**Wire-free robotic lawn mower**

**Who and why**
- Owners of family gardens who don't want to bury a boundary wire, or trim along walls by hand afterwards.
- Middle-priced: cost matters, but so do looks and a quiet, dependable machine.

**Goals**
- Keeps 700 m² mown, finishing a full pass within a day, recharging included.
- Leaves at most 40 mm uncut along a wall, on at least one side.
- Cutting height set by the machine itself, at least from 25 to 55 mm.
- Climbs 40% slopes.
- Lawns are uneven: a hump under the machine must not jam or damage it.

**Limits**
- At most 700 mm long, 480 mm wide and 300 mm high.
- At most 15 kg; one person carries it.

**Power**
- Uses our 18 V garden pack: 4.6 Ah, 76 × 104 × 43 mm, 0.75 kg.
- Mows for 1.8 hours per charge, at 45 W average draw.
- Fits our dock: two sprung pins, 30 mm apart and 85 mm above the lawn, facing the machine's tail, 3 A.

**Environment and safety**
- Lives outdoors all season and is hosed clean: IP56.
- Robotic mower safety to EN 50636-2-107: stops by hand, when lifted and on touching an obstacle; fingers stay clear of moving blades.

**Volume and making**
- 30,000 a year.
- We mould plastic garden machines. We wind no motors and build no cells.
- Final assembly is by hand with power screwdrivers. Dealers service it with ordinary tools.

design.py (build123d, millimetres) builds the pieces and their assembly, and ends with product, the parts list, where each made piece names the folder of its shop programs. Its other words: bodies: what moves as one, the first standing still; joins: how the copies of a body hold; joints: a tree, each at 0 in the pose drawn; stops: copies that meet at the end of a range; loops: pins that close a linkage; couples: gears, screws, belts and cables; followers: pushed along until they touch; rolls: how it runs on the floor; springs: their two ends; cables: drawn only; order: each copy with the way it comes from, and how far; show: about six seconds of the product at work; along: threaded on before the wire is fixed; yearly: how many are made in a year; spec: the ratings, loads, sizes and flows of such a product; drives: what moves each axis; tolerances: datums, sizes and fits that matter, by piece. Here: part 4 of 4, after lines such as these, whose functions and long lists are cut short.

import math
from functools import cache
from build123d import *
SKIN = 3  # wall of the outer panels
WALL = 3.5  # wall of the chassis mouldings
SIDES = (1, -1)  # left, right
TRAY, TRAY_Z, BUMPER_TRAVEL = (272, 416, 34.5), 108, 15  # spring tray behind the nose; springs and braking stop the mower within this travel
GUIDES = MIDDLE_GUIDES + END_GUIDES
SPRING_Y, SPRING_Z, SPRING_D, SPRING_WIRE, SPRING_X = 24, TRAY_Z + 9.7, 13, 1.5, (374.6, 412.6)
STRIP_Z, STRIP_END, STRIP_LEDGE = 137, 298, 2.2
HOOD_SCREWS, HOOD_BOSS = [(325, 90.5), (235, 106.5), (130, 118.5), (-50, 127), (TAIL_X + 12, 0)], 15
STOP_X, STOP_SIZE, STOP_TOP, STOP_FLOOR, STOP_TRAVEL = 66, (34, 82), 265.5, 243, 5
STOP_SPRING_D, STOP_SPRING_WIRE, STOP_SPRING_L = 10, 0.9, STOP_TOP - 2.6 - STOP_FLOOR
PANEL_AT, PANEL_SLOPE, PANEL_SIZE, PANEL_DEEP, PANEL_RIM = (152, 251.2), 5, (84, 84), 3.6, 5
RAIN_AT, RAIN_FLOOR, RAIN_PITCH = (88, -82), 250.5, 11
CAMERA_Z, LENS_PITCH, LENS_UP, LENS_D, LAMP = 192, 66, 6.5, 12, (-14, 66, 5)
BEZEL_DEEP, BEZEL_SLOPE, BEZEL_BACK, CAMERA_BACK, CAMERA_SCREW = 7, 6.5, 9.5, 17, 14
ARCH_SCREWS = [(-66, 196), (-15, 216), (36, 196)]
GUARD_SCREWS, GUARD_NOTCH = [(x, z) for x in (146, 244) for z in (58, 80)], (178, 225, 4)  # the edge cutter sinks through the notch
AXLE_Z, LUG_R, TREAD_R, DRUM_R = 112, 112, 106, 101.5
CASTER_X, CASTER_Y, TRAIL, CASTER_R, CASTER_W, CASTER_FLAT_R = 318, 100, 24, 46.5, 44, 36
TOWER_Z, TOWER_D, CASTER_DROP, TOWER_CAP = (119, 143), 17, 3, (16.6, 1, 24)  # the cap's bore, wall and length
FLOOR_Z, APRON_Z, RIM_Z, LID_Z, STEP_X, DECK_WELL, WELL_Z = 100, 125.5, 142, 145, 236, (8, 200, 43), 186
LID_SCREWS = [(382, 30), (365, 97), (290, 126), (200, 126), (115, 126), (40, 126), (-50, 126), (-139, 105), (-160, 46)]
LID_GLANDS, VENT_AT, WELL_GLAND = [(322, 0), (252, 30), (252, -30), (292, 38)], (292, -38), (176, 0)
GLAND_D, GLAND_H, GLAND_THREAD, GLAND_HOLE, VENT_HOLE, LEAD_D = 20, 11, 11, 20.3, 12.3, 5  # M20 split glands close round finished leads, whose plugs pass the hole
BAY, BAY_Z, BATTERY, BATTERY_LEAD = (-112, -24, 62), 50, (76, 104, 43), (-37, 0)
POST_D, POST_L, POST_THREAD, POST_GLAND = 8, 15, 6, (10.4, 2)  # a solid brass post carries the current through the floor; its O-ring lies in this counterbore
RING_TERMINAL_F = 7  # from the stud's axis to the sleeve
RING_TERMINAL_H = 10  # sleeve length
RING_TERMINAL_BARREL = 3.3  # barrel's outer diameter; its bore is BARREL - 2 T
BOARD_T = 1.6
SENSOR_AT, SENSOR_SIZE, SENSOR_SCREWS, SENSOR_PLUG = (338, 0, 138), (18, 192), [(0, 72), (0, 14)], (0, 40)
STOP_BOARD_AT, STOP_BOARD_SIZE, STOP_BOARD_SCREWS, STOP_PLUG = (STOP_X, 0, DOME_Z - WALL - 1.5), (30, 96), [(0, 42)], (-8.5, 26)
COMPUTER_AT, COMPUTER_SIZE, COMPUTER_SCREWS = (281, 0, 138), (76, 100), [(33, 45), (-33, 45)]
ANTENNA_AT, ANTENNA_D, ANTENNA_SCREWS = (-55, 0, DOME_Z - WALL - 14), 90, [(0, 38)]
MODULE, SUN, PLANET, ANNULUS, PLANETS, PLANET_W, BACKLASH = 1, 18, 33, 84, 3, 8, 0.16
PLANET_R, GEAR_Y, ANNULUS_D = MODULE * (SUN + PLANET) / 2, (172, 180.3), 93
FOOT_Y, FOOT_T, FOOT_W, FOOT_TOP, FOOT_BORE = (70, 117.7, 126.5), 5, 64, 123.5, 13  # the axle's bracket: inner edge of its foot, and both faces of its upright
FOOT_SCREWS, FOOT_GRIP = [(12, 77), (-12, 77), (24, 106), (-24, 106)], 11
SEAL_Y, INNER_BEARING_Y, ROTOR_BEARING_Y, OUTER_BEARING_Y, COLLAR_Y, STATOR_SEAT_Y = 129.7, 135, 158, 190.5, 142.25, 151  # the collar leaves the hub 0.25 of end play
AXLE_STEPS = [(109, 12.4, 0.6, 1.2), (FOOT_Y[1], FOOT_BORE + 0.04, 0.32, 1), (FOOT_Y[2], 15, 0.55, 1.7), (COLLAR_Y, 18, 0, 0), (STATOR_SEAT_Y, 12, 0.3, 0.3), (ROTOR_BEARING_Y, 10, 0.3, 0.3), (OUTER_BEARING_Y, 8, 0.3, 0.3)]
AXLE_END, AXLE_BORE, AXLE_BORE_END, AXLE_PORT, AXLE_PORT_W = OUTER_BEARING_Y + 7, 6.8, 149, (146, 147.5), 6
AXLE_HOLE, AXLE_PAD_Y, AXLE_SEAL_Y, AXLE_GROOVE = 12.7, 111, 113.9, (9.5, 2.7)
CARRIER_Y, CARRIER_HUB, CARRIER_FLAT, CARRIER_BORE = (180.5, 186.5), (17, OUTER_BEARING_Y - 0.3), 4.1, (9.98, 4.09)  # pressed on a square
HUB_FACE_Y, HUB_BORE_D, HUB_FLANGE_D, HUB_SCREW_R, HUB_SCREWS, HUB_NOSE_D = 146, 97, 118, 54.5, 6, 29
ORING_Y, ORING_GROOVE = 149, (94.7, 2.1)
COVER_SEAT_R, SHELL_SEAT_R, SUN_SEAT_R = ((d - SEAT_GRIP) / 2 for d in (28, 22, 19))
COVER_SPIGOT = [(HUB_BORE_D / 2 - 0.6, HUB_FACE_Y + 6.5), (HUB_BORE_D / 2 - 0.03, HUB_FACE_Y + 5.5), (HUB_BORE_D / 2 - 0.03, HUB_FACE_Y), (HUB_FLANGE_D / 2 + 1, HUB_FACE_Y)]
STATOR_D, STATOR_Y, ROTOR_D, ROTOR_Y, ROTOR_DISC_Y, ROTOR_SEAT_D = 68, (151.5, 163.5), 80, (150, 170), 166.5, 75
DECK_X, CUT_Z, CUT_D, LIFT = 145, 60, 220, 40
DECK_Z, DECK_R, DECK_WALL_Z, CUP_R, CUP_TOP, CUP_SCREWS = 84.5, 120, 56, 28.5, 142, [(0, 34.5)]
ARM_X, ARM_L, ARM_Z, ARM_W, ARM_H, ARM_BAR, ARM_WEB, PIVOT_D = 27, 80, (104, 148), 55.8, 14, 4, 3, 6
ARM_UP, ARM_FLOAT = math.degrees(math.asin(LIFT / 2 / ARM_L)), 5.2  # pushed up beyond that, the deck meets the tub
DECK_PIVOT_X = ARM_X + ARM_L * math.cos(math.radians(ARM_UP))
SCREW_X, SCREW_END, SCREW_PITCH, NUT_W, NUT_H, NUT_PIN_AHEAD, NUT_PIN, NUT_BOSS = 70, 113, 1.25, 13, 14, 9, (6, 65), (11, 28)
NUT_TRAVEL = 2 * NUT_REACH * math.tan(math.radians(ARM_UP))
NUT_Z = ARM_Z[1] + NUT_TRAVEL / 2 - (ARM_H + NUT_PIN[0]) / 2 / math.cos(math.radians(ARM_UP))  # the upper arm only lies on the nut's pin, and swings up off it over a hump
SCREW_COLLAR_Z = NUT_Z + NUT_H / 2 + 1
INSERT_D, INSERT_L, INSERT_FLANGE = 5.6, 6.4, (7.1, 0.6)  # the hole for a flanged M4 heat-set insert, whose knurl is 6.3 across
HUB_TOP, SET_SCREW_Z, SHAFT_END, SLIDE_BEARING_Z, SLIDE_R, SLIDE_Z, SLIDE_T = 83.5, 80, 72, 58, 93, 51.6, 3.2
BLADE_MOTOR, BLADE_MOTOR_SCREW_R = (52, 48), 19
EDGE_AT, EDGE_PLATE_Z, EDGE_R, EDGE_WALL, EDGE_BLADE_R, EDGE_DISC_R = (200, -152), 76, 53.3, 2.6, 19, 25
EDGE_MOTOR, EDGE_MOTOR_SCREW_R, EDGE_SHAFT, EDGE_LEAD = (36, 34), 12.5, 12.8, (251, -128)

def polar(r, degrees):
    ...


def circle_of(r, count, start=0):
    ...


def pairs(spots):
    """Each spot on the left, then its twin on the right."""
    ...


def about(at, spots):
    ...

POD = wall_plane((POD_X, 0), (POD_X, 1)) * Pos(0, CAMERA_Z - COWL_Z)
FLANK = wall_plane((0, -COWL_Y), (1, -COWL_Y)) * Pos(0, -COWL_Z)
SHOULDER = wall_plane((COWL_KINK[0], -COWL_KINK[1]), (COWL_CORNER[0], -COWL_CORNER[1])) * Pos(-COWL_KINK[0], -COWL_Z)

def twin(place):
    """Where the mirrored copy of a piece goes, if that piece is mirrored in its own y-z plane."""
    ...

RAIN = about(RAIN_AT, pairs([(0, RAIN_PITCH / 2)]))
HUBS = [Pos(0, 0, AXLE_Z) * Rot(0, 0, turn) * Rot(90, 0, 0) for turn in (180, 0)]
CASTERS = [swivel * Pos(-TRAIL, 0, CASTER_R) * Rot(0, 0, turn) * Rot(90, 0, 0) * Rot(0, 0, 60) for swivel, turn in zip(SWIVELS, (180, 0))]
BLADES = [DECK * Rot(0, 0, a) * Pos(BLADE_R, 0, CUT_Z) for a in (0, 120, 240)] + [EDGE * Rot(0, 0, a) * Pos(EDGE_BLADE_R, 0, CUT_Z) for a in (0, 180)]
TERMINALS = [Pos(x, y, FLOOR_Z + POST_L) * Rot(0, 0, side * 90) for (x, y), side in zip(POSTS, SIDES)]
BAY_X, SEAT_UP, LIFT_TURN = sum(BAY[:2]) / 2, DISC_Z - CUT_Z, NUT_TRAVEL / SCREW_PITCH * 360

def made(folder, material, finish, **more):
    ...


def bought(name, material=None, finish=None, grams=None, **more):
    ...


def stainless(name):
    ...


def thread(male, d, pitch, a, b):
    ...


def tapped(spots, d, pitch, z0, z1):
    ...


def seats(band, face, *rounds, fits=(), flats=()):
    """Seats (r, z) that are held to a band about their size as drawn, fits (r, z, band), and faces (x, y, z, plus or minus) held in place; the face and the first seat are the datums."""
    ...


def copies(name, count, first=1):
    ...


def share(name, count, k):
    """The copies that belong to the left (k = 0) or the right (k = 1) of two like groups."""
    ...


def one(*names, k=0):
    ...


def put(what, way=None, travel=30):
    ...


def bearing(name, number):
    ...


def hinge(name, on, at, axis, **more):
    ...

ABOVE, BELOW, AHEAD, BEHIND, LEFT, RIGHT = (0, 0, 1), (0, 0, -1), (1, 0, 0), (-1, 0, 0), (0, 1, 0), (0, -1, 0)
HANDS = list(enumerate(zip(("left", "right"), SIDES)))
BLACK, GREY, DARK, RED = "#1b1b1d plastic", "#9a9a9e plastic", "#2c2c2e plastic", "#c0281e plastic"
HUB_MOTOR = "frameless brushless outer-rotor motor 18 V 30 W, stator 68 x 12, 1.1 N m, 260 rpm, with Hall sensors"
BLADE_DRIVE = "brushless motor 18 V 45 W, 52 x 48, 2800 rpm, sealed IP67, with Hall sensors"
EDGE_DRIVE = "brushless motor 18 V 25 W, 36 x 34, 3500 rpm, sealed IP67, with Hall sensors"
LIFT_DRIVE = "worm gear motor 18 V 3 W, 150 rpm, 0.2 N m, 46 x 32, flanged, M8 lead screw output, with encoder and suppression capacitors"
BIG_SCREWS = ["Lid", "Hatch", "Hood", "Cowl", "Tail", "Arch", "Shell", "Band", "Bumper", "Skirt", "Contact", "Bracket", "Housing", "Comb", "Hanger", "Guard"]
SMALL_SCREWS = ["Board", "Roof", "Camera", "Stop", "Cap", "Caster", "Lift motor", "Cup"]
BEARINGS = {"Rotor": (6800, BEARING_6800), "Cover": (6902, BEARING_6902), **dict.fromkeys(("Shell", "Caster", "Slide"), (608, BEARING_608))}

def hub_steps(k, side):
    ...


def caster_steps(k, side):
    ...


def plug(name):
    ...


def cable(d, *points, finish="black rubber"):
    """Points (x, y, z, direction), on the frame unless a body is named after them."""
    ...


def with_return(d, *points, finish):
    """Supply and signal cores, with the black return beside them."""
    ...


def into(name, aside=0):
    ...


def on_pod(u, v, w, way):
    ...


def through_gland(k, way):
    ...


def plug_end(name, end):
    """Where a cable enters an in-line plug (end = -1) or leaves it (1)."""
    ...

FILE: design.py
def hub_cores(side, x):
    """From the stator's winding through the axle's port and bore, x beside its axis."""
    bend, port = 9.6, AXLE_PORT[1] + 0.6
    return [(x, side * (port + 1.4), AXLE_Z + 18, (0, -0.3 * side, -1)), (x, side * port, AXLE_Z + bend, BELOW), *((x, side * y, AXLE_Z, (0, -side, 0)) for y in (port - bend, AXLE_STEPS[0][0]))]


def from_terminal(k):
    return (*(TERMINALS[k] * Pos(RING_TERMINAL_F + RING_TERMINAL_H, 0, RING_TERMINAL_BARREL / 2)).position, (0, SIDES[k], 0))


TOP_HARNESS = [(222, -36, 232, (1, 0, -0.3)), (232, 0, 214, (-0.2, 1, -0.3)), (221, 47, 200, (-0.2, 1, -0.6)), (213, 69, 172, (-0.2, 0.2, -1)), *plug_end("top", -1)]

product = {
    "name": "Robotic lawn mower with edge module",
    "yearly": 30000,
    "pieces": {
        "Tub": made("tub", "PP-GF30", BLACK), "Lid": made("lid", "PP-GF30", BLACK), "Battery hatch": made("battery_hatch", "PP-GF30", BLACK),
        "Battery pad": made("battery_pad", "foam", "black foam"), "Charging contact": made("charging_contact", "brass C260", "nickel"),
        "Drive board": made("drive_board", "FR4", "green"), "Sensor board": made("sensor_board", "FR4", "green"), "Stop board": made("stop_board", "FR4", "green"),
        "Hood": made("hood", "ASA", "#4b4b4e plastic"), "Cowl": made("cowl", "ASA", BLACK), "Body shell": made("body_shell", "ASA", GREY),
        "Right wheel arch": made("right_arch", "ASA", DARK), "Left wheel arch": made("left_arch", "ASA", DARK),
        "Right shoulder panel": made("right_sail", "ASA", GREY), "Left shoulder panel": made("left_sail", "ASA", GREY),
        "Left fin": made("left_fin", "ASA", "#606064 plastic"), "Right fin": made("right_fin", "ASA", "#606064 plastic"),
        "Camera bezel": made("camera_bezel", "ASA", DARK), "Camera window": made("camera_window", "PC", "clear"),
        "Stop button": made("stop_button", "ASA", RED), "Stop spring": made("stop_spring", "stainless steel 304", "stainless steel"), "Panel frame": made("panel_frame", "ABS", "chrome"),
        "Nose band": made("nose_band", "ASA", BLACK), "Light strip": made("light_strip", "PC", "#d4d6d9 plastic"),
        "Bumper": made("bumper", "ASA", DARK), "Bumper spring": made("bumper_spring", "stainless steel 304", "stainless steel"), "Side skirt": made("side_skirt", "ASA", DARK),
        "Axle": made("axle", "stainless steel 303", "stainless steel"), "Axle bracket": made("axle_bracket", "aluminium 6061-T6", "black anodised aluminium"),
        "Sun hub": made("sun_hub", "sintered steel", "steel"), "Planet": made("planet", "acetal (POM)", "white plastic"), "Ring gear": made("ring_gear", "sintered steel", "steel"),
        "Planet carrier": made("planet_carrier", "sintered steel", "steel", threads=tapped(circle_of(PLANET_R, PLANETS), 4, 0.7, *CARRIER_Y)),
        "Hub shell": made("hub_shell", "aluminium A380", "black paint"), "Hub cover": made("hub_cover", "aluminium A380", "black paint"),
        "Wheel rim": made("wheel_rim", "PP", BLACK), "Tyre": made("tyre", "TPE", "#242426 plastic"), "Wheel ring": made("wheel_ring", "ASA", GREY), "Hub cap": made("hub_cap", "ASA", DARK),
        "Left caster stem": made("left_caster_stem", "stainless spring steel 301", "stainless steel"), "Right caster stem": made("right_caster_stem", "stainless spring steel 301", "stainless steel"),
        "Caster wheel": made("caster_wheel", "PP", BLACK), "Caster wheel cover": made("caster_cover", "PP", BLACK),
        "Lift bracket": made("lift_bracket", "PA6-GF30", BLACK), "Lift arm": made("lift_arm", "PA6-GF30", BLACK), "Lift nut": made("lift_nut", "acetal (POM)", "white plastic"),
        "Deck": made("deck", "PP-GF30", BLACK), "Motor cap": made("motor_cap", "PP", BLACK), "Disc hub": made("disc_hub", "aluminium 6061-T6", "aluminium"),
        "Blade disc": made("blade_disc", "PA6-GF30", BLACK), "Sliding disc": made("sliding_disc", "PP-GF30", DARK), "Blade": made("blade", "stainless steel 420", "stainless steel"),
        "Edge housing": made("edge_housing", "PA6-GF30", BLACK), "Edge comb": made("edge_comb", "PA6-GF30", BLACK), "Edge disc": made("edge_disc", "PA6-GF30", BLACK),
        "Guard bracket": made("guard_bracket", "PA6-GF30", BLACK), "Edge guard": made("edge_guard", "ASA", DARK), "Guard insert": made("guard_stripe", "ASA", RED),
        **{f"{name} screw": stainless("TAPPING 3.9x13") for name in BIG_SCREWS}, **{f"{name} screw": stainless("TAPPING 2.9x9.5") for name in SMALL_SCREWS},
        **{f"{name} bearing {part} ring": bought(f"ball bearing {number}-2RS, {d} x {outside} x {width}", "bearing steel 100Cr6", "steel")
           for name, (number, (d, outside, width)) in BEARINGS.items() for part in ("inner", "outer")},
        "Foot screw": stainless("TAPPING 3.9x16"), "Keeper screw": stainless("TAPPING 2.9x6.5"), "Centre screw, thread lock": stainless("ISO7380 M4x20"),
        "Post screw, thread lock": stainless("ISO7380 M4x6"), "Wheel screw, thread lock": stainless("ISO7380 M4x10"),
        "Hub screw, thread lock": stainless("ISO7380 M3x10"), "Blade motor screw, thread lock": stainless("ISO7380 M4x8"), "Disc screw, thread lock": stainless("ISO7380 M4x8"), "Disc washer": stainless("ISO7089 M4"),
        "Edge motor screw, thread lock": stainless("ISO7380 M3x8"), "Rain sensor electrode": stainless("ISO7380 M3x8"), "Electrode nut": stainless("ISO4032 M3"),
        "Hub set screw, thread lock": stainless("ISO4026 M4x6"), "Pivot clip": stainless("DIN6799 5"), "Magnet": bought("MAGNET 8x4"),  # neodymium N42
        "Vent nut": bought("ISO4035 M12x1.5"), "Lift O-ring": bought("ORING 10x2"), "Post O-ring": bought("ORING 8x1.5"),
        "Cable gland": bought("split cable gland M20 x 1.5 for leads with plugs, 5 mm insert, IP67", "PA6", BLACK, 7, threads=[thread(True, GLAND_D, 1.5, (0, 0, 0), (0, 0, -GLAND_THREAD))]),
        "Gland nut": bought("gland locknut M20 x 1.5, nylon", "PA6", BLACK, 2, threads=tapped([(0, 0)], GLAND_D, 1.5, 0, 6)),
        "Contact post": bought("round spacer 8 x 15, M4 blind at both ends, brass, nickel-plated", "brass C360", "nickel", 5, threads=tapped([(0, 0)], 4, 0.7, 0, POST_THREAD) + tapped([(0, 0)], 4, 0.7, POST_L - POST_THREAD, POST_L)),
        "Blade insert": bought("flanged heat-set insert M4, 6.3 over the knurl, for a 5.6 hole, brass", "brass C360", "brass", 0.9, threads=tapped([(0, 0)], 4, 0.7, 0, -INSERT_L)),
        "Hub O-ring": bought("ORING 94x1.5"), "Axle O-ring": bought("ORING 9x2"),  # drawn as stretched into their grooves
        "Sealing washer": bought("sealing washer M4, 9 x 1, stainless with bonded EPDM lip", "stainless steel 304", "stainless steel", 0.3),
        "Ring terminal": bought("crimp ring terminal M4, red, 0.5-1.5 mm2", "copper, tinned", "tin", 0.56), "Terminal sleeve": bought("crimp ring terminal M4, red, 0.5-1.5 mm2", "pvc", "red plastic", 0.08),
        "Cable plug": bought("moulded in-line plug and socket, keyed, IP67, 11 x 48", "PVC", BLACK, 6),
        "Tower cap": bought("round rubber end cap 16 x 24", "rubber EPDM", "black rubber", 1.9),
        "Vent plug": bought("screw-in membrane vent M12 x 1.5, IP68", "PA6", BLACK, 3, threads=[thread(True, 12, 1.5, (0, 0, 0), (0, 0, -10))]),
        "Lid seal": bought("endless silicone sealing cord 4 mm", "silicone", "white rubber"), "Hatch seal": bought("endless silicone sealing cord ring 4 mm, 400 long", "silicone", "white rubber"),
        "Cap grommet": bought("slit rubber grommet for a 20 mm hole, 20 x 5, 3 mm panel", "rubber EPDM", "black rubber", 2.8, flexible=True),
        "Hub shaft seal": bought("rotary shaft seal 15 x 24 x 5, type A, nbr", "rubber", "black rubber", 3.2),
        **dict.fromkeys(("Stop washer", "Keeper washer"), bought("large washer ISO7093 M3, 9 x 0.8, stainless", "stainless steel 304", "stainless steel")),
        "Bumper washer": bought("mudguard washer M4, 15 x 1, stainless", "stainless steel 304", "stainless steel"),
        "Planet screw, thread lock": bought("shoulder screw 5 x 6, M4 x 6, 12.9", "alloy steel 12.9", "blackened steel", 3.3, threads=[thread(True, 4, 0.7, (0, 0, 0), (0, 0, -6))]),
        "Blade screw, thread lock": bought("mower blade shoulder screw 5 x 1.2, M4, stainless", "stainless steel 304", "stainless steel", 1.7, threads=[thread(True, 4, 0.7, (0, 0, 0), (0, 0, -6))]),
        "Caster bush": bought("flanged plain bush 8 x 10 x 10, flange 15, plastic", "filled pa6 with solid lubricant", "dark grey plastic", 0.55),
        "Stem collar": bought("press-on shaft collar 8 x 16 x 3, stainless", "stainless steel 304", "stainless steel"),
        **dict.fromkeys(("Stem lock washer", "Caster lock washer"), bought("push-on lock washer 8 mm, stainless", "stainless spring steel 301", "stainless steel", 0.5)),
        "Lift magnet": bought("ring magnet 15 x 8 x 4, neodymium, nickel-plated", "neodymium", "nickel", 3.8),
        "Pivot pin": bought("clevis pin 6 x 68 with clip groove, stainless", "stainless steel 303", "stainless steel"),
        "Nut pin": bought("centre-grooved pin 6 x 65, stainless, ISO 8742", "stainless steel 303", "stainless steel"),
        "Hub stator": bought(HUB_MOTOR, "electrical steel M270-35A", "copper", 300), "Hub rotor": bought(HUB_MOTOR, "steel", "steel", 180),
        "Blade motor": bought(BLADE_DRIVE, "steel", "blackened steel", 490, threads=tapped(circle_of(BLADE_MOTOR_SCREW_R, 4, 45), 4, 0.7, 0, 6.5)),
        "Blade motor shaft": bought(BLADE_DRIVE, "steel", "steel", 23, threads=tapped([(0, 0)], 4, 0.7, SHAFT_END - DECK_Z - WALL, 7 + SHAFT_END - DECK_Z - WALL)),
        "Edge motor": bought(EDGE_DRIVE, "steel", "blackened steel", 160, threads=tapped(circle_of(EDGE_MOTOR_SCREW_R, 4, 45), 3, 0.5, 0, 6.5)),
        "Edge motor shaft": bought(EDGE_DRIVE, "steel", "steel", 6, threads=tapped([(0, 0)], 3, 0.5, -EDGE_SHAFT, 7 - EDGE_SHAFT)),
        "Lift motor": bought(LIFT_DRIVE, "zinc", "zinc steel", 170),
        "Lift screw": bought(LIFT_DRIVE, "stainless steel 303", "stainless steel", 40, threads=[thread(True, 8, SCREW_PITCH, (0, 0, SCREW_COLLAR_Z - WELL_Z - WALL), (0, 0, SCREW_END - WELL_Z - WALL))]),
        "Battery": bought("lithium-ion battery pack 18 V 4.6 Ah, 5S2P, with protection board, fuse, thermistor and socket", "ABS", "#2a4f8f plastic", 750),
        "Navigation computer": bought("vision and RTK computing module 18 V 6 W with heat sink, IMU, Wi-Fi and Bluetooth", "aluminium 6063-T6", "black anodised aluminium", 150),
        "RTK antenna": bought("multi-band GNSS patch antenna 3.3 V on a 90 mm ground plane", "ceramic", "#c9b99a plastic", 110),
        "Stereo camera": bought("stereo camera module 5 V 1.5 W, 66 mm baseline, sealed", "aluminium 6061-T6", "#77797d paint", 60),
        "Headlamp": bought("LED light bar 5 V 1 W, 64 mm, sealed", "PC", "#88898c plastic", 4), "Keypad": bought("membrane keypad, four keys, self-adhesive", "PC", BLACK, 9),
        "LED tape": bought("LED tape 5 V 1.5 W, 5 mm, IP67, self-adhesive", "silicone", "white plastic", 8, flexible=True),
    },
    "bodies": {
        "frame": ["Tub-1"],
        **{f"{hand} wheel": [*one("Hub shell", "Hub cover", "Ring gear", "Hub O-ring", "Hub shaft seal", "Cover bearing outer ring", "Shell bearing outer ring", "Wheel rim", "Tyre", "Wheel ring", "Hub cap", k=k),
                             *share("Hub screw, thread lock", HUB_SCREWS, k), *share("Wheel screw, thread lock", 4, k), *share("Cap screw", 4, k)] for k, (hand, _) in HANDS},
        **{f"{hand} rotor": [*one("Sun hub", "Hub rotor", k=k), *share("Rotor bearing outer ring", 2, k)] for k, (hand, _) in HANDS},
        **{f"{hand} planet {n + 1}": [planet] for k, (hand, _) in HANDS for n, planet in enumerate(share("Planet", PLANETS, k))},
        **{f"{hand} swivel": [f"{hand.title()} caster stem-1", *one("Stem collar", "Stem lock washer", "Lift magnet", k=k), *share("Caster lock washer", 2, k), *share("Caster bearing inner ring", 2, k)] for k, (hand, _) in HANDS},
        **{f"{hand} caster": [*one("Caster wheel", "Caster wheel cover", k=k), *share("Caster screw", 3, k), *share("Caster bearing outer ring", 2, k)] for k, (hand, _) in HANDS},
        "lift screw": ["Lift screw-1"], "lift nut": one("Lift nut", "Nut pin"), "lower arm": ["Lift arm-1"], "upper arm": ["Lift arm-2"],
        "deck": [*one("Deck", "Blade motor", "Motor cap", "Cap grommet", "Edge housing", "Edge motor", "Edge comb"), *copies("Cup screw", 2), *copies("Blade motor screw, thread lock", 4), *copies("Edge motor screw, thread lock", 4),
                 *copies("Housing screw", 3), *copies("Comb screw", 3), *copies("Pivot pin", 2, 3), *copies("Pivot clip", 2, 3)],
        "blade disc": [*one("Blade motor shaft", "Disc hub", "Hub set screw, thread lock", "Blade disc", "Disc washer", "Centre screw, thread lock", "Slide bearing inner ring"), *copies("Disc screw, thread lock", 3), *copies("Blade insert", 3), *copies("Blade screw, thread lock", 3)],
        "sliding disc": [*one("Sliding disc", "Slide bearing outer ring"), *copies("Keeper washer", 3), *copies("Keeper screw", 3)],
        "edge cutter": [*one("Edge motor shaft", "Edge disc"), "Edge motor screw, thread lock-5", *copies("Blade insert", 2, 4), *copies("Blade screw, thread lock", 2, 4)],
        **{f"blade {n + 1}": [blade] for n, blade in enumerate(copies("Blade", len(BLADES)))},
        "bumper": ["Bumper-1", "Magnet-3"],
        "stop button": ["Stop button-1", *copies("Magnet", 2), *copies("Stop washer", 2), *copies("Stop screw", 2)],
    },
    "joins": [
        *([*one(a, b, k=k), how] for k in range(2) for a, b, how in (
            ("Hub stator", "Axle", "press"), ("Axle bracket", "Axle", "press"), ("Planet carrier", "Axle", "press"), ("Hub rotor", "Sun hub", "press"), ("Ring gear", "Hub shell", "press"), ("Hub shaft seal", "Hub cover", "press"), ("Tyre", "Wheel rim", "overmould"),
            ("Cover bearing outer ring", "Hub cover", "press"), ("Shell bearing outer ring", "Hub shell", "press"), ("Cover bearing inner ring", "Axle", "press"), ("Shell bearing inner ring", "Axle", "press"))),
        *([ring_copy, f"{seat}-{k + 1}", "press"] for k in range(2) for name, seat in (("Rotor bearing outer ring", "Sun hub"), ("Rotor bearing inner ring", "Axle"), ("Caster bearing outer ring", "Caster wheel")) for ring_copy in share(name, 2, k)),
        *([part, f"{hand.title()} caster stem-1", "press"] for k, (hand, _) in HANDS for part in [*one("Stem collar", "Stem lock washer", k=k), *share("Caster lock washer", 2, k)]),
        *([f"Lift magnet-{k + 1}", f"{hand.title()} caster stem-1", "glue"] for k, (hand, _) in HANDS),
        *([part, "Tub-1", "press"] for part in copies("Caster bush", 4) + copies("Tower cap", 2)),
        *([insert, "Blade disc-1" if n < 3 else "Edge disc-1", "press"] for n, insert in enumerate(copies("Blade insert", len(BLADES)))),
        *([f"{part}-1", "Cowl-1", "glue"] for part in ("Right shoulder panel", "Left shoulder panel", "Left fin", "Right fin", "Camera bezel")),
        *([*one(a, b), "glue"] for a, b in (("Camera window", "Camera bezel"), ("Headlamp", "Camera bezel"), ("Panel frame", "Hood"), ("Keypad", "Hood"), ("Light strip", "Nose band"), ("LED tape", "Nose band"),
                                            ("Guard insert", "Edge guard"), ("Battery pad", "Battery"), ("Magnet", "Stop button"))),
        ["Magnet-2", "Stop button-1", "glue"], ["Magnet-3", "Bumper-1", "glue"], ["Nut pin-1", "Lift nut-1", "press"], ["Slide bearing outer ring-1", "Sliding disc-1", "press"],
    ],

    "joints": [
        *(hinge(f"{hand} {part}", "frame", (0, side * ROTOR_BEARING_Y, AXLE_Z), LEFT) for _, (hand, side) in HANDS for part in ("wheel", "rotor")),
        *(hinge(f"{hand} planet {n + 1}", "frame", (HUBS[k] * Pos(x, y, sum(GEAR_Y) / 2)).position, LEFT) for k, (hand, _) in HANDS for n, (x, y) in enumerate(circle_of(PLANET_R, PLANETS))),
        *(hinge(f"{hand} swivel", "frame", (CASTER_X, side * CASTER_Y, sum(TOWER_Z) / 2), ABOVE, holds_by="load") for _, (hand, side) in HANDS),
        *(hinge(f"{hand} caster", f"{hand} swivel", CASTERS[k].position, LEFT) for k, (hand, _) in HANDS),
        hinge("lift screw", "frame", (SCREW_X, 0, WELL_Z + WALL), ABOVE, range=[0, LIFT_TURN]),
        {"name": "lift nut", "type": "slide", "on": "frame", "moves": "lift nut", "at": [SCREW_X, 0, NUT_Z], "axis": list(ABOVE), "range": [-NUT_TRAVEL, 0]},
        # the deck floats: its weight lays the upper arm on the nut's pin, and a hump swings both arms up, by 7 mm at the 60 mm cut and by 30 at the 20 mm cut
        hinge("upper arm", "frame", (ARM_X, 0, ARM_Z[1]), LEFT, range=[-ARM_FLOAT, 2 * ARM_UP]),
        hinge("lower arm", "frame", (ARM_X, 0, ARM_Z[0]), LEFT),
        hinge("deck", "lower arm", (DECK_PIVOT_X, 0, ARM_Z[0] + LIFT / 2), LEFT),
        hinge("blade disc", "deck", (DECK_X, 0, DECK_Z + WALL), ABOVE), hinge("sliding disc", "blade disc", (DECK_X, 0, SLIDE_BEARING_Z + 3.5), ABOVE),
        hinge("edge cutter", "deck", (*EDGE_AT, EDGE_PLATE_Z + SKIN), ABOVE),
        *(hinge(f"blade {n + 1}", "blade disc" if n < 3 else "edge cutter", place.position, ABOVE, holds_by="load") for n, place in enumerate(BLADES)),
        {"name": "bumper", "type": "slide", "on": "frame", "moves": "bumper", "at": list(GUIDES[0]), "axis": list(BEHIND), "range": [0, BUMPER_TRAVEL]},
        {"name": "stop button", "type": "slide", "on": "frame", "moves": "stop button", "at": [STOP_X, 0, STOP_FLOOR], "axis": list(BELOW), "range": [0, STOP_TRAVEL]},
    ],
    "loops": [{"between": ["upper arm", "deck"], "at": [DECK_PIVOT_X, 0, ARM_Z[1] + LIFT / 2], "axis": list(LEFT)}],
    "followers": [{"joint": "upper arm", "between": ["Lift arm-2", "Nut pin-1"], "toward": 1}],
    "couples": [
        *({"follows": f"{hand} planet {n + 1}", "drive": f"{hand} wheel", "ratio": ANNULUS / PLANET, "between": [planet, f"Ring gear-{k + 1}"]} for k, (hand, _) in HANDS for n, planet in enumerate(share("Planet", PLANETS, k))),
        *({"follows": f"{hand} rotor", "drive": f"{hand} planet 1", "ratio": -PLANET / SUN, "between": [f"Sun hub-{k + 1}", f"Planet-{1 + k * PLANETS}"]} for k, (hand, _) in HANDS),
        {"follows": "lift nut", "drive": "lift screw", "ratio": -SCREW_PITCH / 360, "between": ["Lift nut-1", "Lift screw-1"]},
    ],
    "stops": [{"joint": "bumper", "at": at, "between": ["Bumper-1", "Tub-1"]} for at in (0, BUMPER_TRAVEL)]
    + [{"joint": "lift nut", "at": at, "between": ["Nut pin-1", "Lift bracket-1"]} for at in (0, -NUT_TRAVEL)]
    + [{"joint": "stop button", "at": 0, "between": ["Stop washer-1", "Hood-1"]}, {"joint": "stop button", "at": STOP_TRAVEL, "between": ["Stop button-1", "Hood-1"]}],
    "springs": [
        *({"copy": f"Bumper spring-{k + 1}", "from": ["frame", [SPRING_X[0], side * SPRING_Y, SPRING_Z]], "to": ["bumper", [SPRING_X[1], side * SPRING_Y, SPRING_Z]]} for k, (_, side) in HANDS),
        {"copy": "Stop spring-1", "from": ["frame", [STOP_X, 0, STOP_FLOOR]], "to": ["stop button", [STOP_X, 0, STOP_FLOOR + STOP_SPRING_L]]},
    ],
    "drives": [
        *({"joint": f"{hand} wheel", "by": one("Hub stator", "Hub rotor", k=k), "rated": 4.5, "peak": 9, "speed": 240} for k, (hand, _) in HANDS),
        {"joint": "lift screw", "by": one("Lift motor", "Lift screw"), "rated": 0.2, "peak": 0.5, "speed": 900},
        {"joint": "blade disc", "by": one("Blade motor", "Blade motor shaft"), "rated": 0.15, "peak": 0.3, "speed": 2800 * 6},
        {"joint": "edge cutter", "by": one("Edge motor", "Edge motor shaft"), "rated": 0.06, "peak": 0.12, "speed": 3500 * 6},
    ],
    "rolls": {"along": list(AHEAD), "wheels": [[f"{hand} {joint}", f"{piece}-{k + 1}"] for joint, piece in (("wheel", "Tyre"), ("caster", "Caster wheel")) for k, (hand, _) in HANDS]},
    # Rails: the battery gives 18 V (15 to 21), 10 A peak, through a fuse and the main switch, which the power key turns on, to the drive board.
    # The dock charges it at 3 A through the two contacts, a fuse, a diode and a charge switch of its own, which the controller closes only between 0 and 45 C and opens when the pack is full.
    # The drive board steps battery or dock down to 5 V (1 A: Hall sensors of the motors, lights) and 3.3 V (0.2 A: controller, sensor and stop boards).
    # Both hub motors, the blade motor and the edge motor have a three-phase bridge each (8 A peak, with current sensing), and one 8-core cable each for phases and Hall sensors.
    # The lift motor has an H-bridge (1 A) and an encoder input. The sensor board reads the two lift magnets and the bumper's magnet.
    # Stop, in two channels: the stop board gives RUN only while it sees a magnet of the button at rest, so a press, a lost magnet, a lifted hood or a broken wire all mean stop.
    # On the drive board the loss of RUN, or of the controller's heartbeat, clears a latch that only the start key sets again. Either latch holds all bridge inputs low,
    # which stops the lift, and shorts and so brakes wheels and cutters, without controller or computer. With the power off, two relays short the hub motors' phases, so the mower can only creep on a slope.
    # Cores to each plug: lift 6, sensor board 5, stop board 6, top harness 9, LED tape 2, computer 4, battery 3.
    # The computer takes 18 V (0.4 A) and a serial line from the drive board, and has the camera and the antenna on cables of its own. Keys, rain sensor and headlamp share the top harness.
    # Hubs, edge cutter, camera, top harness and LED tape part at in-line plugs, and the battery at its socket; the leads of the top let it stand beside the mower while they are plugged.
    # A hub's lead is drawn through its axle bare end first and soldered to the stator; its plug passes the bearing, the seal, the bracket and the tub's wall.
    "cables": [
        *(cable(d, *hub_cores(side, x), *plug_end(f"{hand} hub", -1)) for _, (hand, side) in HANDS for d, x in ((3.2, -1.2), (2.4, 1.6))),
        *(cable(LEAD_D, *plug_end(f"{hand} hub", 1), (-4, side * 4, 131, ABOVE), (-12, side * 27, 150, (-0.4, side, 0)), into(f"{hand} hub")) for _, (hand, side) in HANDS),
        cable(LEAD_D, (DECK_X, 0, DECK_Z + WALL + BLADE_MOTOR[1], ABOVE, "deck"), (DECK_X, 0, CUP_TOP + 6, ABOVE, "deck"), (152, -16, 170, (0.5, -1, 0)), (176, -32, 152, (0.4, 0, -1)), (188, -14, 134, (0.1, 1, 0)), (182, 3, 154, (-0.4, 0, 1)), *through_gland(0, ABOVE),
              (170, 17, 219, (-0.4, 1, 0)), (152, 52, 208, (-0.6, 0.6, -0.6)), (105, 70, 180, (-1, 0.1, -0.3)), (20, 72, 165, BEHIND), (-36, 75, 148, (-1, 0, -0.2)), into("blade")),
        # the edge motor's lead lies in a loop behind the motor, which tilts as the deck moves and bends on no less than 19 mm
        cable(LEAD_D, (EDGE_AT[0] - 6, EDGE_AT[1] - 17, 108, (-1, -0.25, 0), "deck"), (163, -166, 109, (-1, 0.8, 0.1), "deck"), (160, -135, 114, (1, 1.2, 0.1)), *plug_end("edge", -1)),
        cable(LEAD_D, *plug_end("edge", 1), (*EDGE_LEAD, APRON_Z + 7, ABOVE), (EDGE_LEAD[0], EDGE_LEAD[1], 139, ABOVE), (248, -110, 157, (-0.2, 1, 0)), (244, -84, 180, (0, 0.4, 1)), (247, -52, 208, (0.3, 1, 0)),
              *through_gland(3, BELOW), (238, -41, 153, (-1, -0.7, 0)), (190, -54, 152, (-1, -0.1, 0)), (20, -72, 160, BEHIND), (-36, -75, 148, (-1, 0, -0.2)), into("edge")),
        *with_return(2, (SCREW_X + 72, 3, WELL_Z + WALL + 13, AHEAD), (154, 22, 203, LEFT), (130, 54, 180, (-1, 0.2, -0.4)), (20, 62, 175, BEHIND), (-78, 72, 160, BEHIND), into("lift"), finish="red plastic"),
        *with_return(3, (*BATTERY_LEAD, BAY_Z + WALL + BATTERY[2], ABOVE), (-14, 0, 111, (1, 0, 0.3)), (-1, 0, 124, ABOVE), (-14, 2, 136, BEHIND), into("battery", 2), finish="red plastic"),
        *(cable(2, from_terminal(k), (-134, side * 44, 130, ABOVE), (-128, side * 20, 144, (0.3, -side, 0)), (plug("charger")[0], side * 2, plug("charger")[2], BELOW), finish=("red plastic", "black plastic")[k]) for k, (_, side) in HANDS),
        *with_return(2, (COMPUTER_AT[0] - 35, -20, COMPUTER_AT[2] + 3, BEHIND), (214, -50, 140, (-1, -0.5, 0)), (20, -62, 170, BEHIND), (-78, -72, 160, BEHIND), into("computer"), finish="grey plastic"),
        *with_return(2, (*about(SENSOR_AT, [SENSOR_PLUG])[0], SENSOR_AT[2] + 2, ABOVE), (322, 47, 156, (-1, 0.3, 0)), (215, 54, 152, BEHIND), (20, 54, 160, BEHIND), (-100, 42, 150, BEHIND), into("sensors"), finish="white plastic"),
        *with_return(2, (STOP_X + STOP_PLUG[0], -STOP_PLUG[1], STOP_BOARD_AT[2] - 2, BELOW), (38, -22, 203, (-1, 0.3, 0)), (-10, 10, 192, (-1, 0.6, -0.3)), (-100, 60, 160, (-1, 0.1, -0.5)), into("stop"), finish="yellow plastic"),
        cable(2.5, (ANTENNA_AT[0] + 20, 0, ANTENNA_AT[2] - BOARD_T, BELOW), (-10, -50, 190, (0.8, -0.6, 0)), (180, -54, 162, AHEAD), (COMPUTER_AT[0] - 35, -8, COMPUTER_AT[2] + 3, (1, 0.4, -0.2))),
        cable(4, on_pod(-31, LENS_UP, -CAMERA_BACK - 11, BEHIND), (300, -62, 208, (-1, -0.5, 0.1)), (246, -78, 208, (-1, 0, -0.3)), (226, -78, 180, BELOW), *plug_end("camera", -1)),
        cable(LEAD_D, *plug_end("camera", 1), (326, -74, 175, (0, 0.3, 1)), (324, -32, 208, LEFT), *through_gland(1, BELOW), (326, -19, 153, (0.2, -1, 0)), (310, -54, 153, BEHIND), (281, -50, 157, (-1, 0.3, 0)),
              (COMPUTER_AT[0] - 18, -43, COMPUTER_AT[2] + 2, BELOW)),
        cable(4, (PANEL_AT[0], 0, PANEL_AT[1], BELOW), (168, -4, 237, (1, -0.3, 0)), *TOP_HARNESS, finish="grey plastic"),
        cable(LEAD_D, *plug_end("top", 1), (296, 67, 176, (0, -0.2, 1)), (276, 50, 208, (-0.8, -0.7, 0)), *through_gland(2, BELOW), (238, 41, 153, (-1, 0.7, 0)), (190, 54, 160, (-1, 0, 0.1)), (20, 50, 184, BEHIND), (-20, 20, 176, (-0.6, -1, 0)),
              (-98, -46, 150, (-1, -0.2, -0.3)), into("top"), finish="grey plastic"),
        *(cable(1.5, (x, y, RAIN_FLOOR - 8, BELOW), (x + 14, y + 3, 235, (1, 0.3, 0)), (185, -42, 235, (1, 0.3, 0)), *TOP_HARNESS) for x, y in RAIN),
        cable(2, on_pod(20, LAMP[0], -BEZEL_BACK - 2, BEHIND), (340, 22, 186, (-1, 0, 0.3)), (290, 4, 216, (-1, -0.3, 0.2)), (246, -14, 222, (-1, 0, -0.1)), *TOP_HARNESS[1:]),
        cable(3, (STRIP_END + 5, 160.8, STRIP_Z - 4, (-1, 0.1, 0)), (266, 162, 133, BEHIND), (246, 160, 140, (-0.5, -0.7, 0.5)), (241, 116, 156, RIGHT), (240, 97, 155, RIGHT), *plug_end("strip", -1)),
        cable(LEAD_D, *plug_end("strip", 1), (321, 76, 178, (0, -0.4, 1)), (308, 56, 208, (-0.7, -0.8, 0)), *through_gland(4, BELOW), (274, 47, 153, (-1, 0.3, 0)), (190, 53, 166, (-1, 0, 0.1)), (20, 56, 190, BEHIND), (-20, 26, 182, (-0.8, -1, 0)),
              (-98, -30, 150, (-1, -0.2, -0.3)), into("strip")),
    ],
    "order": [
        *(step for k, (_, side) in HANDS for step in hub_steps(k, side) + caster_steps(k, side)),
        {"group": "deck", "steps": [
            put("Deck-1"), put(one("Blade motor", "Blade motor shaft"), ABOVE, 110), put(copies("Blade motor screw, thread lock", 4), BELOW, 40), put("Motor cap-1", ABOVE, 45), put(copies("Cup screw", 2), ABOVE, 45), put("Cap grommet-1", ABOVE, 40),
            put("Disc hub-1", BELOW, 40), put("Hub set screw, thread lock-1", LEFT, 130), put(copies("Lift arm", 2), BEHIND, 60), put(copies("Pivot pin", 2, 3), RIGHT, 80), put(copies("Pivot clip", 2, 3), ABOVE, 15),
            put("Lift bracket-1", BEHIND, 90), put(copies("Pivot pin", 2), RIGHT, 75), put(copies("Pivot clip", 2), ABOVE, 15), put("Lift nut-1", ABOVE, 40), put("Nut pin-1", RIGHT, 75)]},
        {"group": "blade disc", "steps": [put("Blade disc-1"), put(copies("Blade insert", 3), BELOW), put(copies("Blade", 3), BELOW), put(copies("Blade screw, thread lock", 3), BELOW)]},
        {"group": "sliding disc", "steps": [put("Sliding disc-1"), put(bearing("Slide", 1), BELOW), put(copies("Keeper washer", 3), BELOW), put(copies("Keeper screw", 3), BELOW)]},
        {"group": "lid", "steps": [put("Lid-1"), put(copies("Cable gland", len(LID_GLANDS), 2) + ["Vent plug-1"], ABOVE), put(copies("Gland nut", len(LID_GLANDS), 2) + ["Vent nut-1"], BELOW, 40), put(one("Stop board", "RTK antenna"), BELOW, 100),
                                   put(copies("Roof screw", 4), BELOW, 100), put("Lid seal-1", BELOW)]},
        {"group": "battery", "steps": [put("Battery hatch-1"), put("Battery-1", ABOVE, 55), put("Battery pad-1", ABOVE)]},
        {"group": "stop button", "steps": [put("Stop button-1"), put(copies("Magnet", 2), BELOW)]},
        {"group": "hood", "steps": [put("Hood-1"), put("Stop spring-1", ABOVE), put("@stop button", ABOVE, 40), put(copies("Stop washer", 2), BELOW), put(copies("Stop screw", 2), BELOW), put(one("Panel frame", "Keypad"), ABOVE),
                                    put(copies("Rain sensor electrode", 2), ABOVE), put(copies("Electrode nut", 2), BELOW)]},
        {"group": "camera", "steps": [put("Camera bezel-1"), put("Camera window-1", POD.z_axis.direction), put(one("Stereo camera", "Headlamp"), -POD.z_axis.direction), put(copies("Camera screw", 2), -POD.z_axis.direction)]},
        {"group": "top", "steps": [put("Cowl-1"), put("@camera", POD.z_axis.direction, 40), put("@hood", ABOVE, 60), put(copies("Hood screw", len(pairs(HOOD_SCREWS))), BELOW, 120),
                                   *(step for k, (hand, frame) in enumerate((("Right", FLANK), ("Left", twin(FLANK)))) for step in (put(f"{hand} wheel arch-1", frame.z_axis.direction), put(share("Arch screw", len(ARCH_SCREWS), k), -frame.z_axis.direction)))]},
        *({"group": f"{hand} contact", "steps": [put(f"Charging contact-{k + 1}"), put(f"Contact post-{k + 1}", ABOVE), put(f"Post screw, thread lock-{k + 1}", BELOW), put(f"Post O-ring-{k + 1}", ABOVE)]} for k, (hand, _) in HANDS),
        {"group": "nose band", "steps": [put("Nose band-1"), put("LED tape-1", AHEAD, 150), put("Light strip-1", AHEAD, 150)]},
        {"group": "bumper", "steps": [put("Bumper-1"), put("Magnet-3", ABOVE), put(copies("Bumper spring", 2), ABOVE)]},
        {"group": "edge disc", "steps": [put("Edge disc-1"), put(copies("Blade insert", 2, 4), BELOW), put(copies("Blade", 2, 4), BELOW), put(copies("Blade screw, thread lock", 2, 4), BELOW)]},
        {"group": "edge guard", "steps": [put("Edge guard-1"), put("Guard insert-1", RIGHT), put("Guard bracket-1", LEFT), put(copies("Guard screw", len(GUARD_SCREWS)), LEFT, 90)]},
        {"group": "edge motor", "steps": [put("Edge housing-1"), put(one("Edge motor", "Edge motor shaft"), ABOVE), put(copies("Edge motor screw, thread lock", 4), BELOW)]},
        put("Tub-1"), put(["Caster bush-1", "Caster bush-3"], BELOW), put(["Caster bush-2", "Caster bush-4"], ABOVE),
        put("Cable gland-1", ABOVE), put("Gland nut-1", BELOW, 100), put(["@left contact", "@right contact"], BELOW, 50), put(copies("Contact screw", 2), BELOW, 50),
        *(put(one("Ring terminal", "Terminal sleeve", k=k), ABOVE, 50) for k in range(2)), put(copies("Post screw, thread lock", 2, 3), ABOVE, 50),
        put("@deck", BELOW, 110), put(copies("Sealing washer", 4), ABOVE), put(copies("Bracket screw", 4), ABOVE), put("Lift O-ring-1", ABOVE), put(one("Lift motor", "Lift screw"), ABOVE, 80), put(copies("Lift motor screw", 4), ABOVE),
        put("@left wheel", LEFT, 70), put("@right wheel", RIGHT, 70), put(copies("Foot screw", len(pairs(FOOT_SCREWS))), BELOW), put(copies("Cable plug", 2), ABOVE, 50),
        put(["@Left caster", "@Right caster"], BELOW, 50), put(copies("Stem lock washer", 2), ABOVE), put(copies("Lift magnet", 2), ABOVE), put(copies("Tower cap", 2), ABOVE, 40),
        put(one("Drive board", "Sensor board", "Navigation computer"), ABOVE, 40), put(copies("Board screw", 16), ABOVE, 40),
        put("@lid", ABOVE, 90), put(copies("Lid screw", len(pairs(LID_SCREWS))), ABOVE), put("Hatch seal-1", BELOW), put("@battery", BELOW, 50), put(copies("Hatch screw", 6), BELOW, 50),
        {"put": ["Cable plug-3"], "path": [[-6, 0, 0], [0, -90, 0]]}, put("@nose band", ABOVE, 40), put(copies("Band screw", 4), BELOW), put(copies("Cable plug", 3, 4), ABOVE, 60), put("@top", ABOVE, 140), put(copies("Cowl screw", 2), BELOW, 70), put(copies("Tail screw", 2), BELOW),
        {"put": ["Body shell-1"], "path": [[3, 0, 0], [0, 0, 10], [350, 0, 0]]}, put(copies("Shell screw", 5), BELOW, 70),
        put("Right shoulder panel-1", SHOULDER.z_axis.direction), put("Left shoulder panel-1", twin(SHOULDER).z_axis.direction), put("Left fin-1", LEFT, 50), put("Right fin-1", RIGHT, 50),
        put("@bumper", BELOW, 130), put(copies("Bumper washer", 4), BELOW), put(copies("Bumper screw", 4), BELOW), put("Side skirt-1", BELOW, 70), put(copies("Skirt screw", 3), BELOW),
        put("@blade disc", BELOW), put(copies("Disc screw, thread lock", 3), BELOW), put("@sliding disc", BELOW), put("Disc washer-1", BELOW), put("Centre screw, thread lock-1", BELOW),
        put("@edge guard", RIGHT, 100), put(copies("Hanger screw", 3), BELOW, 80),
        put("@edge motor", BELOW, 90), put(copies("Housing screw", 3), BELOW, 50), put("@edge disc", BELOW, 50), put("Edge motor screw, thread lock-5", BELOW), put("Edge comb-1", BELOW, 50), put(copies("Comb screw", 3), BELOW, 50),
    ],
    "show": [
        {"move": {"blade disc": 720, "edge cutter": 900, "lift screw": LIFT_TURN}, "seconds": 1.5},
        {"move": {"roll": 500, "blade disc": 2880, "edge cutter": 3600}, "seconds": 2.5, "steady": True},
        {"move": {"bumper": BUMPER_TRAVEL}, "seconds": 0.3},
        {"move": {"roll": 300, "bumper": 0, "left swivel": 180, "right swivel": -180, "blade disc": 3600, "edge cutter": 4500}, "seconds": 1.2},
        {"move": {"stop button": STOP_TRAVEL, "lift screw": 0}, "seconds": 1},
    ],
    # the hub's three lengths between its bearings are held to 0.05 each, so its end play stays between 0.1 and 0.4
    "tolerances": {
        "Axle": seats("js6", (0, -8.2, COLLAR_Y), (7.5, INNER_BEARING_Y + 4), (6, STATOR_Y[0] + 3), (5, ROTOR_BEARING_Y + 5), (4, OUTER_BEARING_Y + 3),
                      fits=[(AXLE_GROOVE[0] / 2, AXLE_SEAL_Y, "js9"), (AXLE_STEPS[1][1] / 2, sum(FOOT_Y[1:]) / 2, "js8")],
                      flats=[*((x, y, sum(CARRIER_Y) / 2, 0.015) for x, y in circle_of(CARRIER_FLAT, 4)), (*polar(4.6, 45), OUTER_BEARING_Y, 0.05)]),
        "Axle bracket": seats("H7", (0, 9, FOOT_Y[2]), (FOOT_BORE / 2, sum(FOOT_Y[1:]) / 2)),
        "Hub shell": seats("JS7", (0, HUB_SCREW_R, HUB_FACE_Y), (SHELL_SEAT_R, OUTER_BEARING_Y + 4), (ANNULUS_D / 2, sum(GEAR_Y) / 2),
                           fits=[(HUB_BORE_D / 2, HUB_FACE_Y + 4, "H7")], flats=[(10, 0, OUTER_BEARING_Y + 7, 0.05)]),
        "Hub cover": seats("JS7", (0, HUB_SCREW_R, HUB_FACE_Y), (COVER_SEAT_R, INNER_BEARING_Y + 4),
                           fits=[(COVER_SPIGOT[1][0], HUB_FACE_Y + 1, "js7"), (ORING_GROOVE[0] / 2, ORING_Y, "js9")], flats=[(13.2, 0, INNER_BEARING_Y, 0.05)]),
        "Sun hub": seats("JS7", (0, 11, ROTOR_BEARING_Y), (SUN_SEAT_R, ROTOR_BEARING_Y + 5), fits=[(ROTOR_SEAT_D / 2, ROTOR_DISC_Y + 2, "js7")]),
    },
    "spec": {"size": [625, None, 270], "grams": 13400, "volts": 18, "watts": 45, "ip": 56, "run_hours": 1.8, "use": "outdoor"},
}
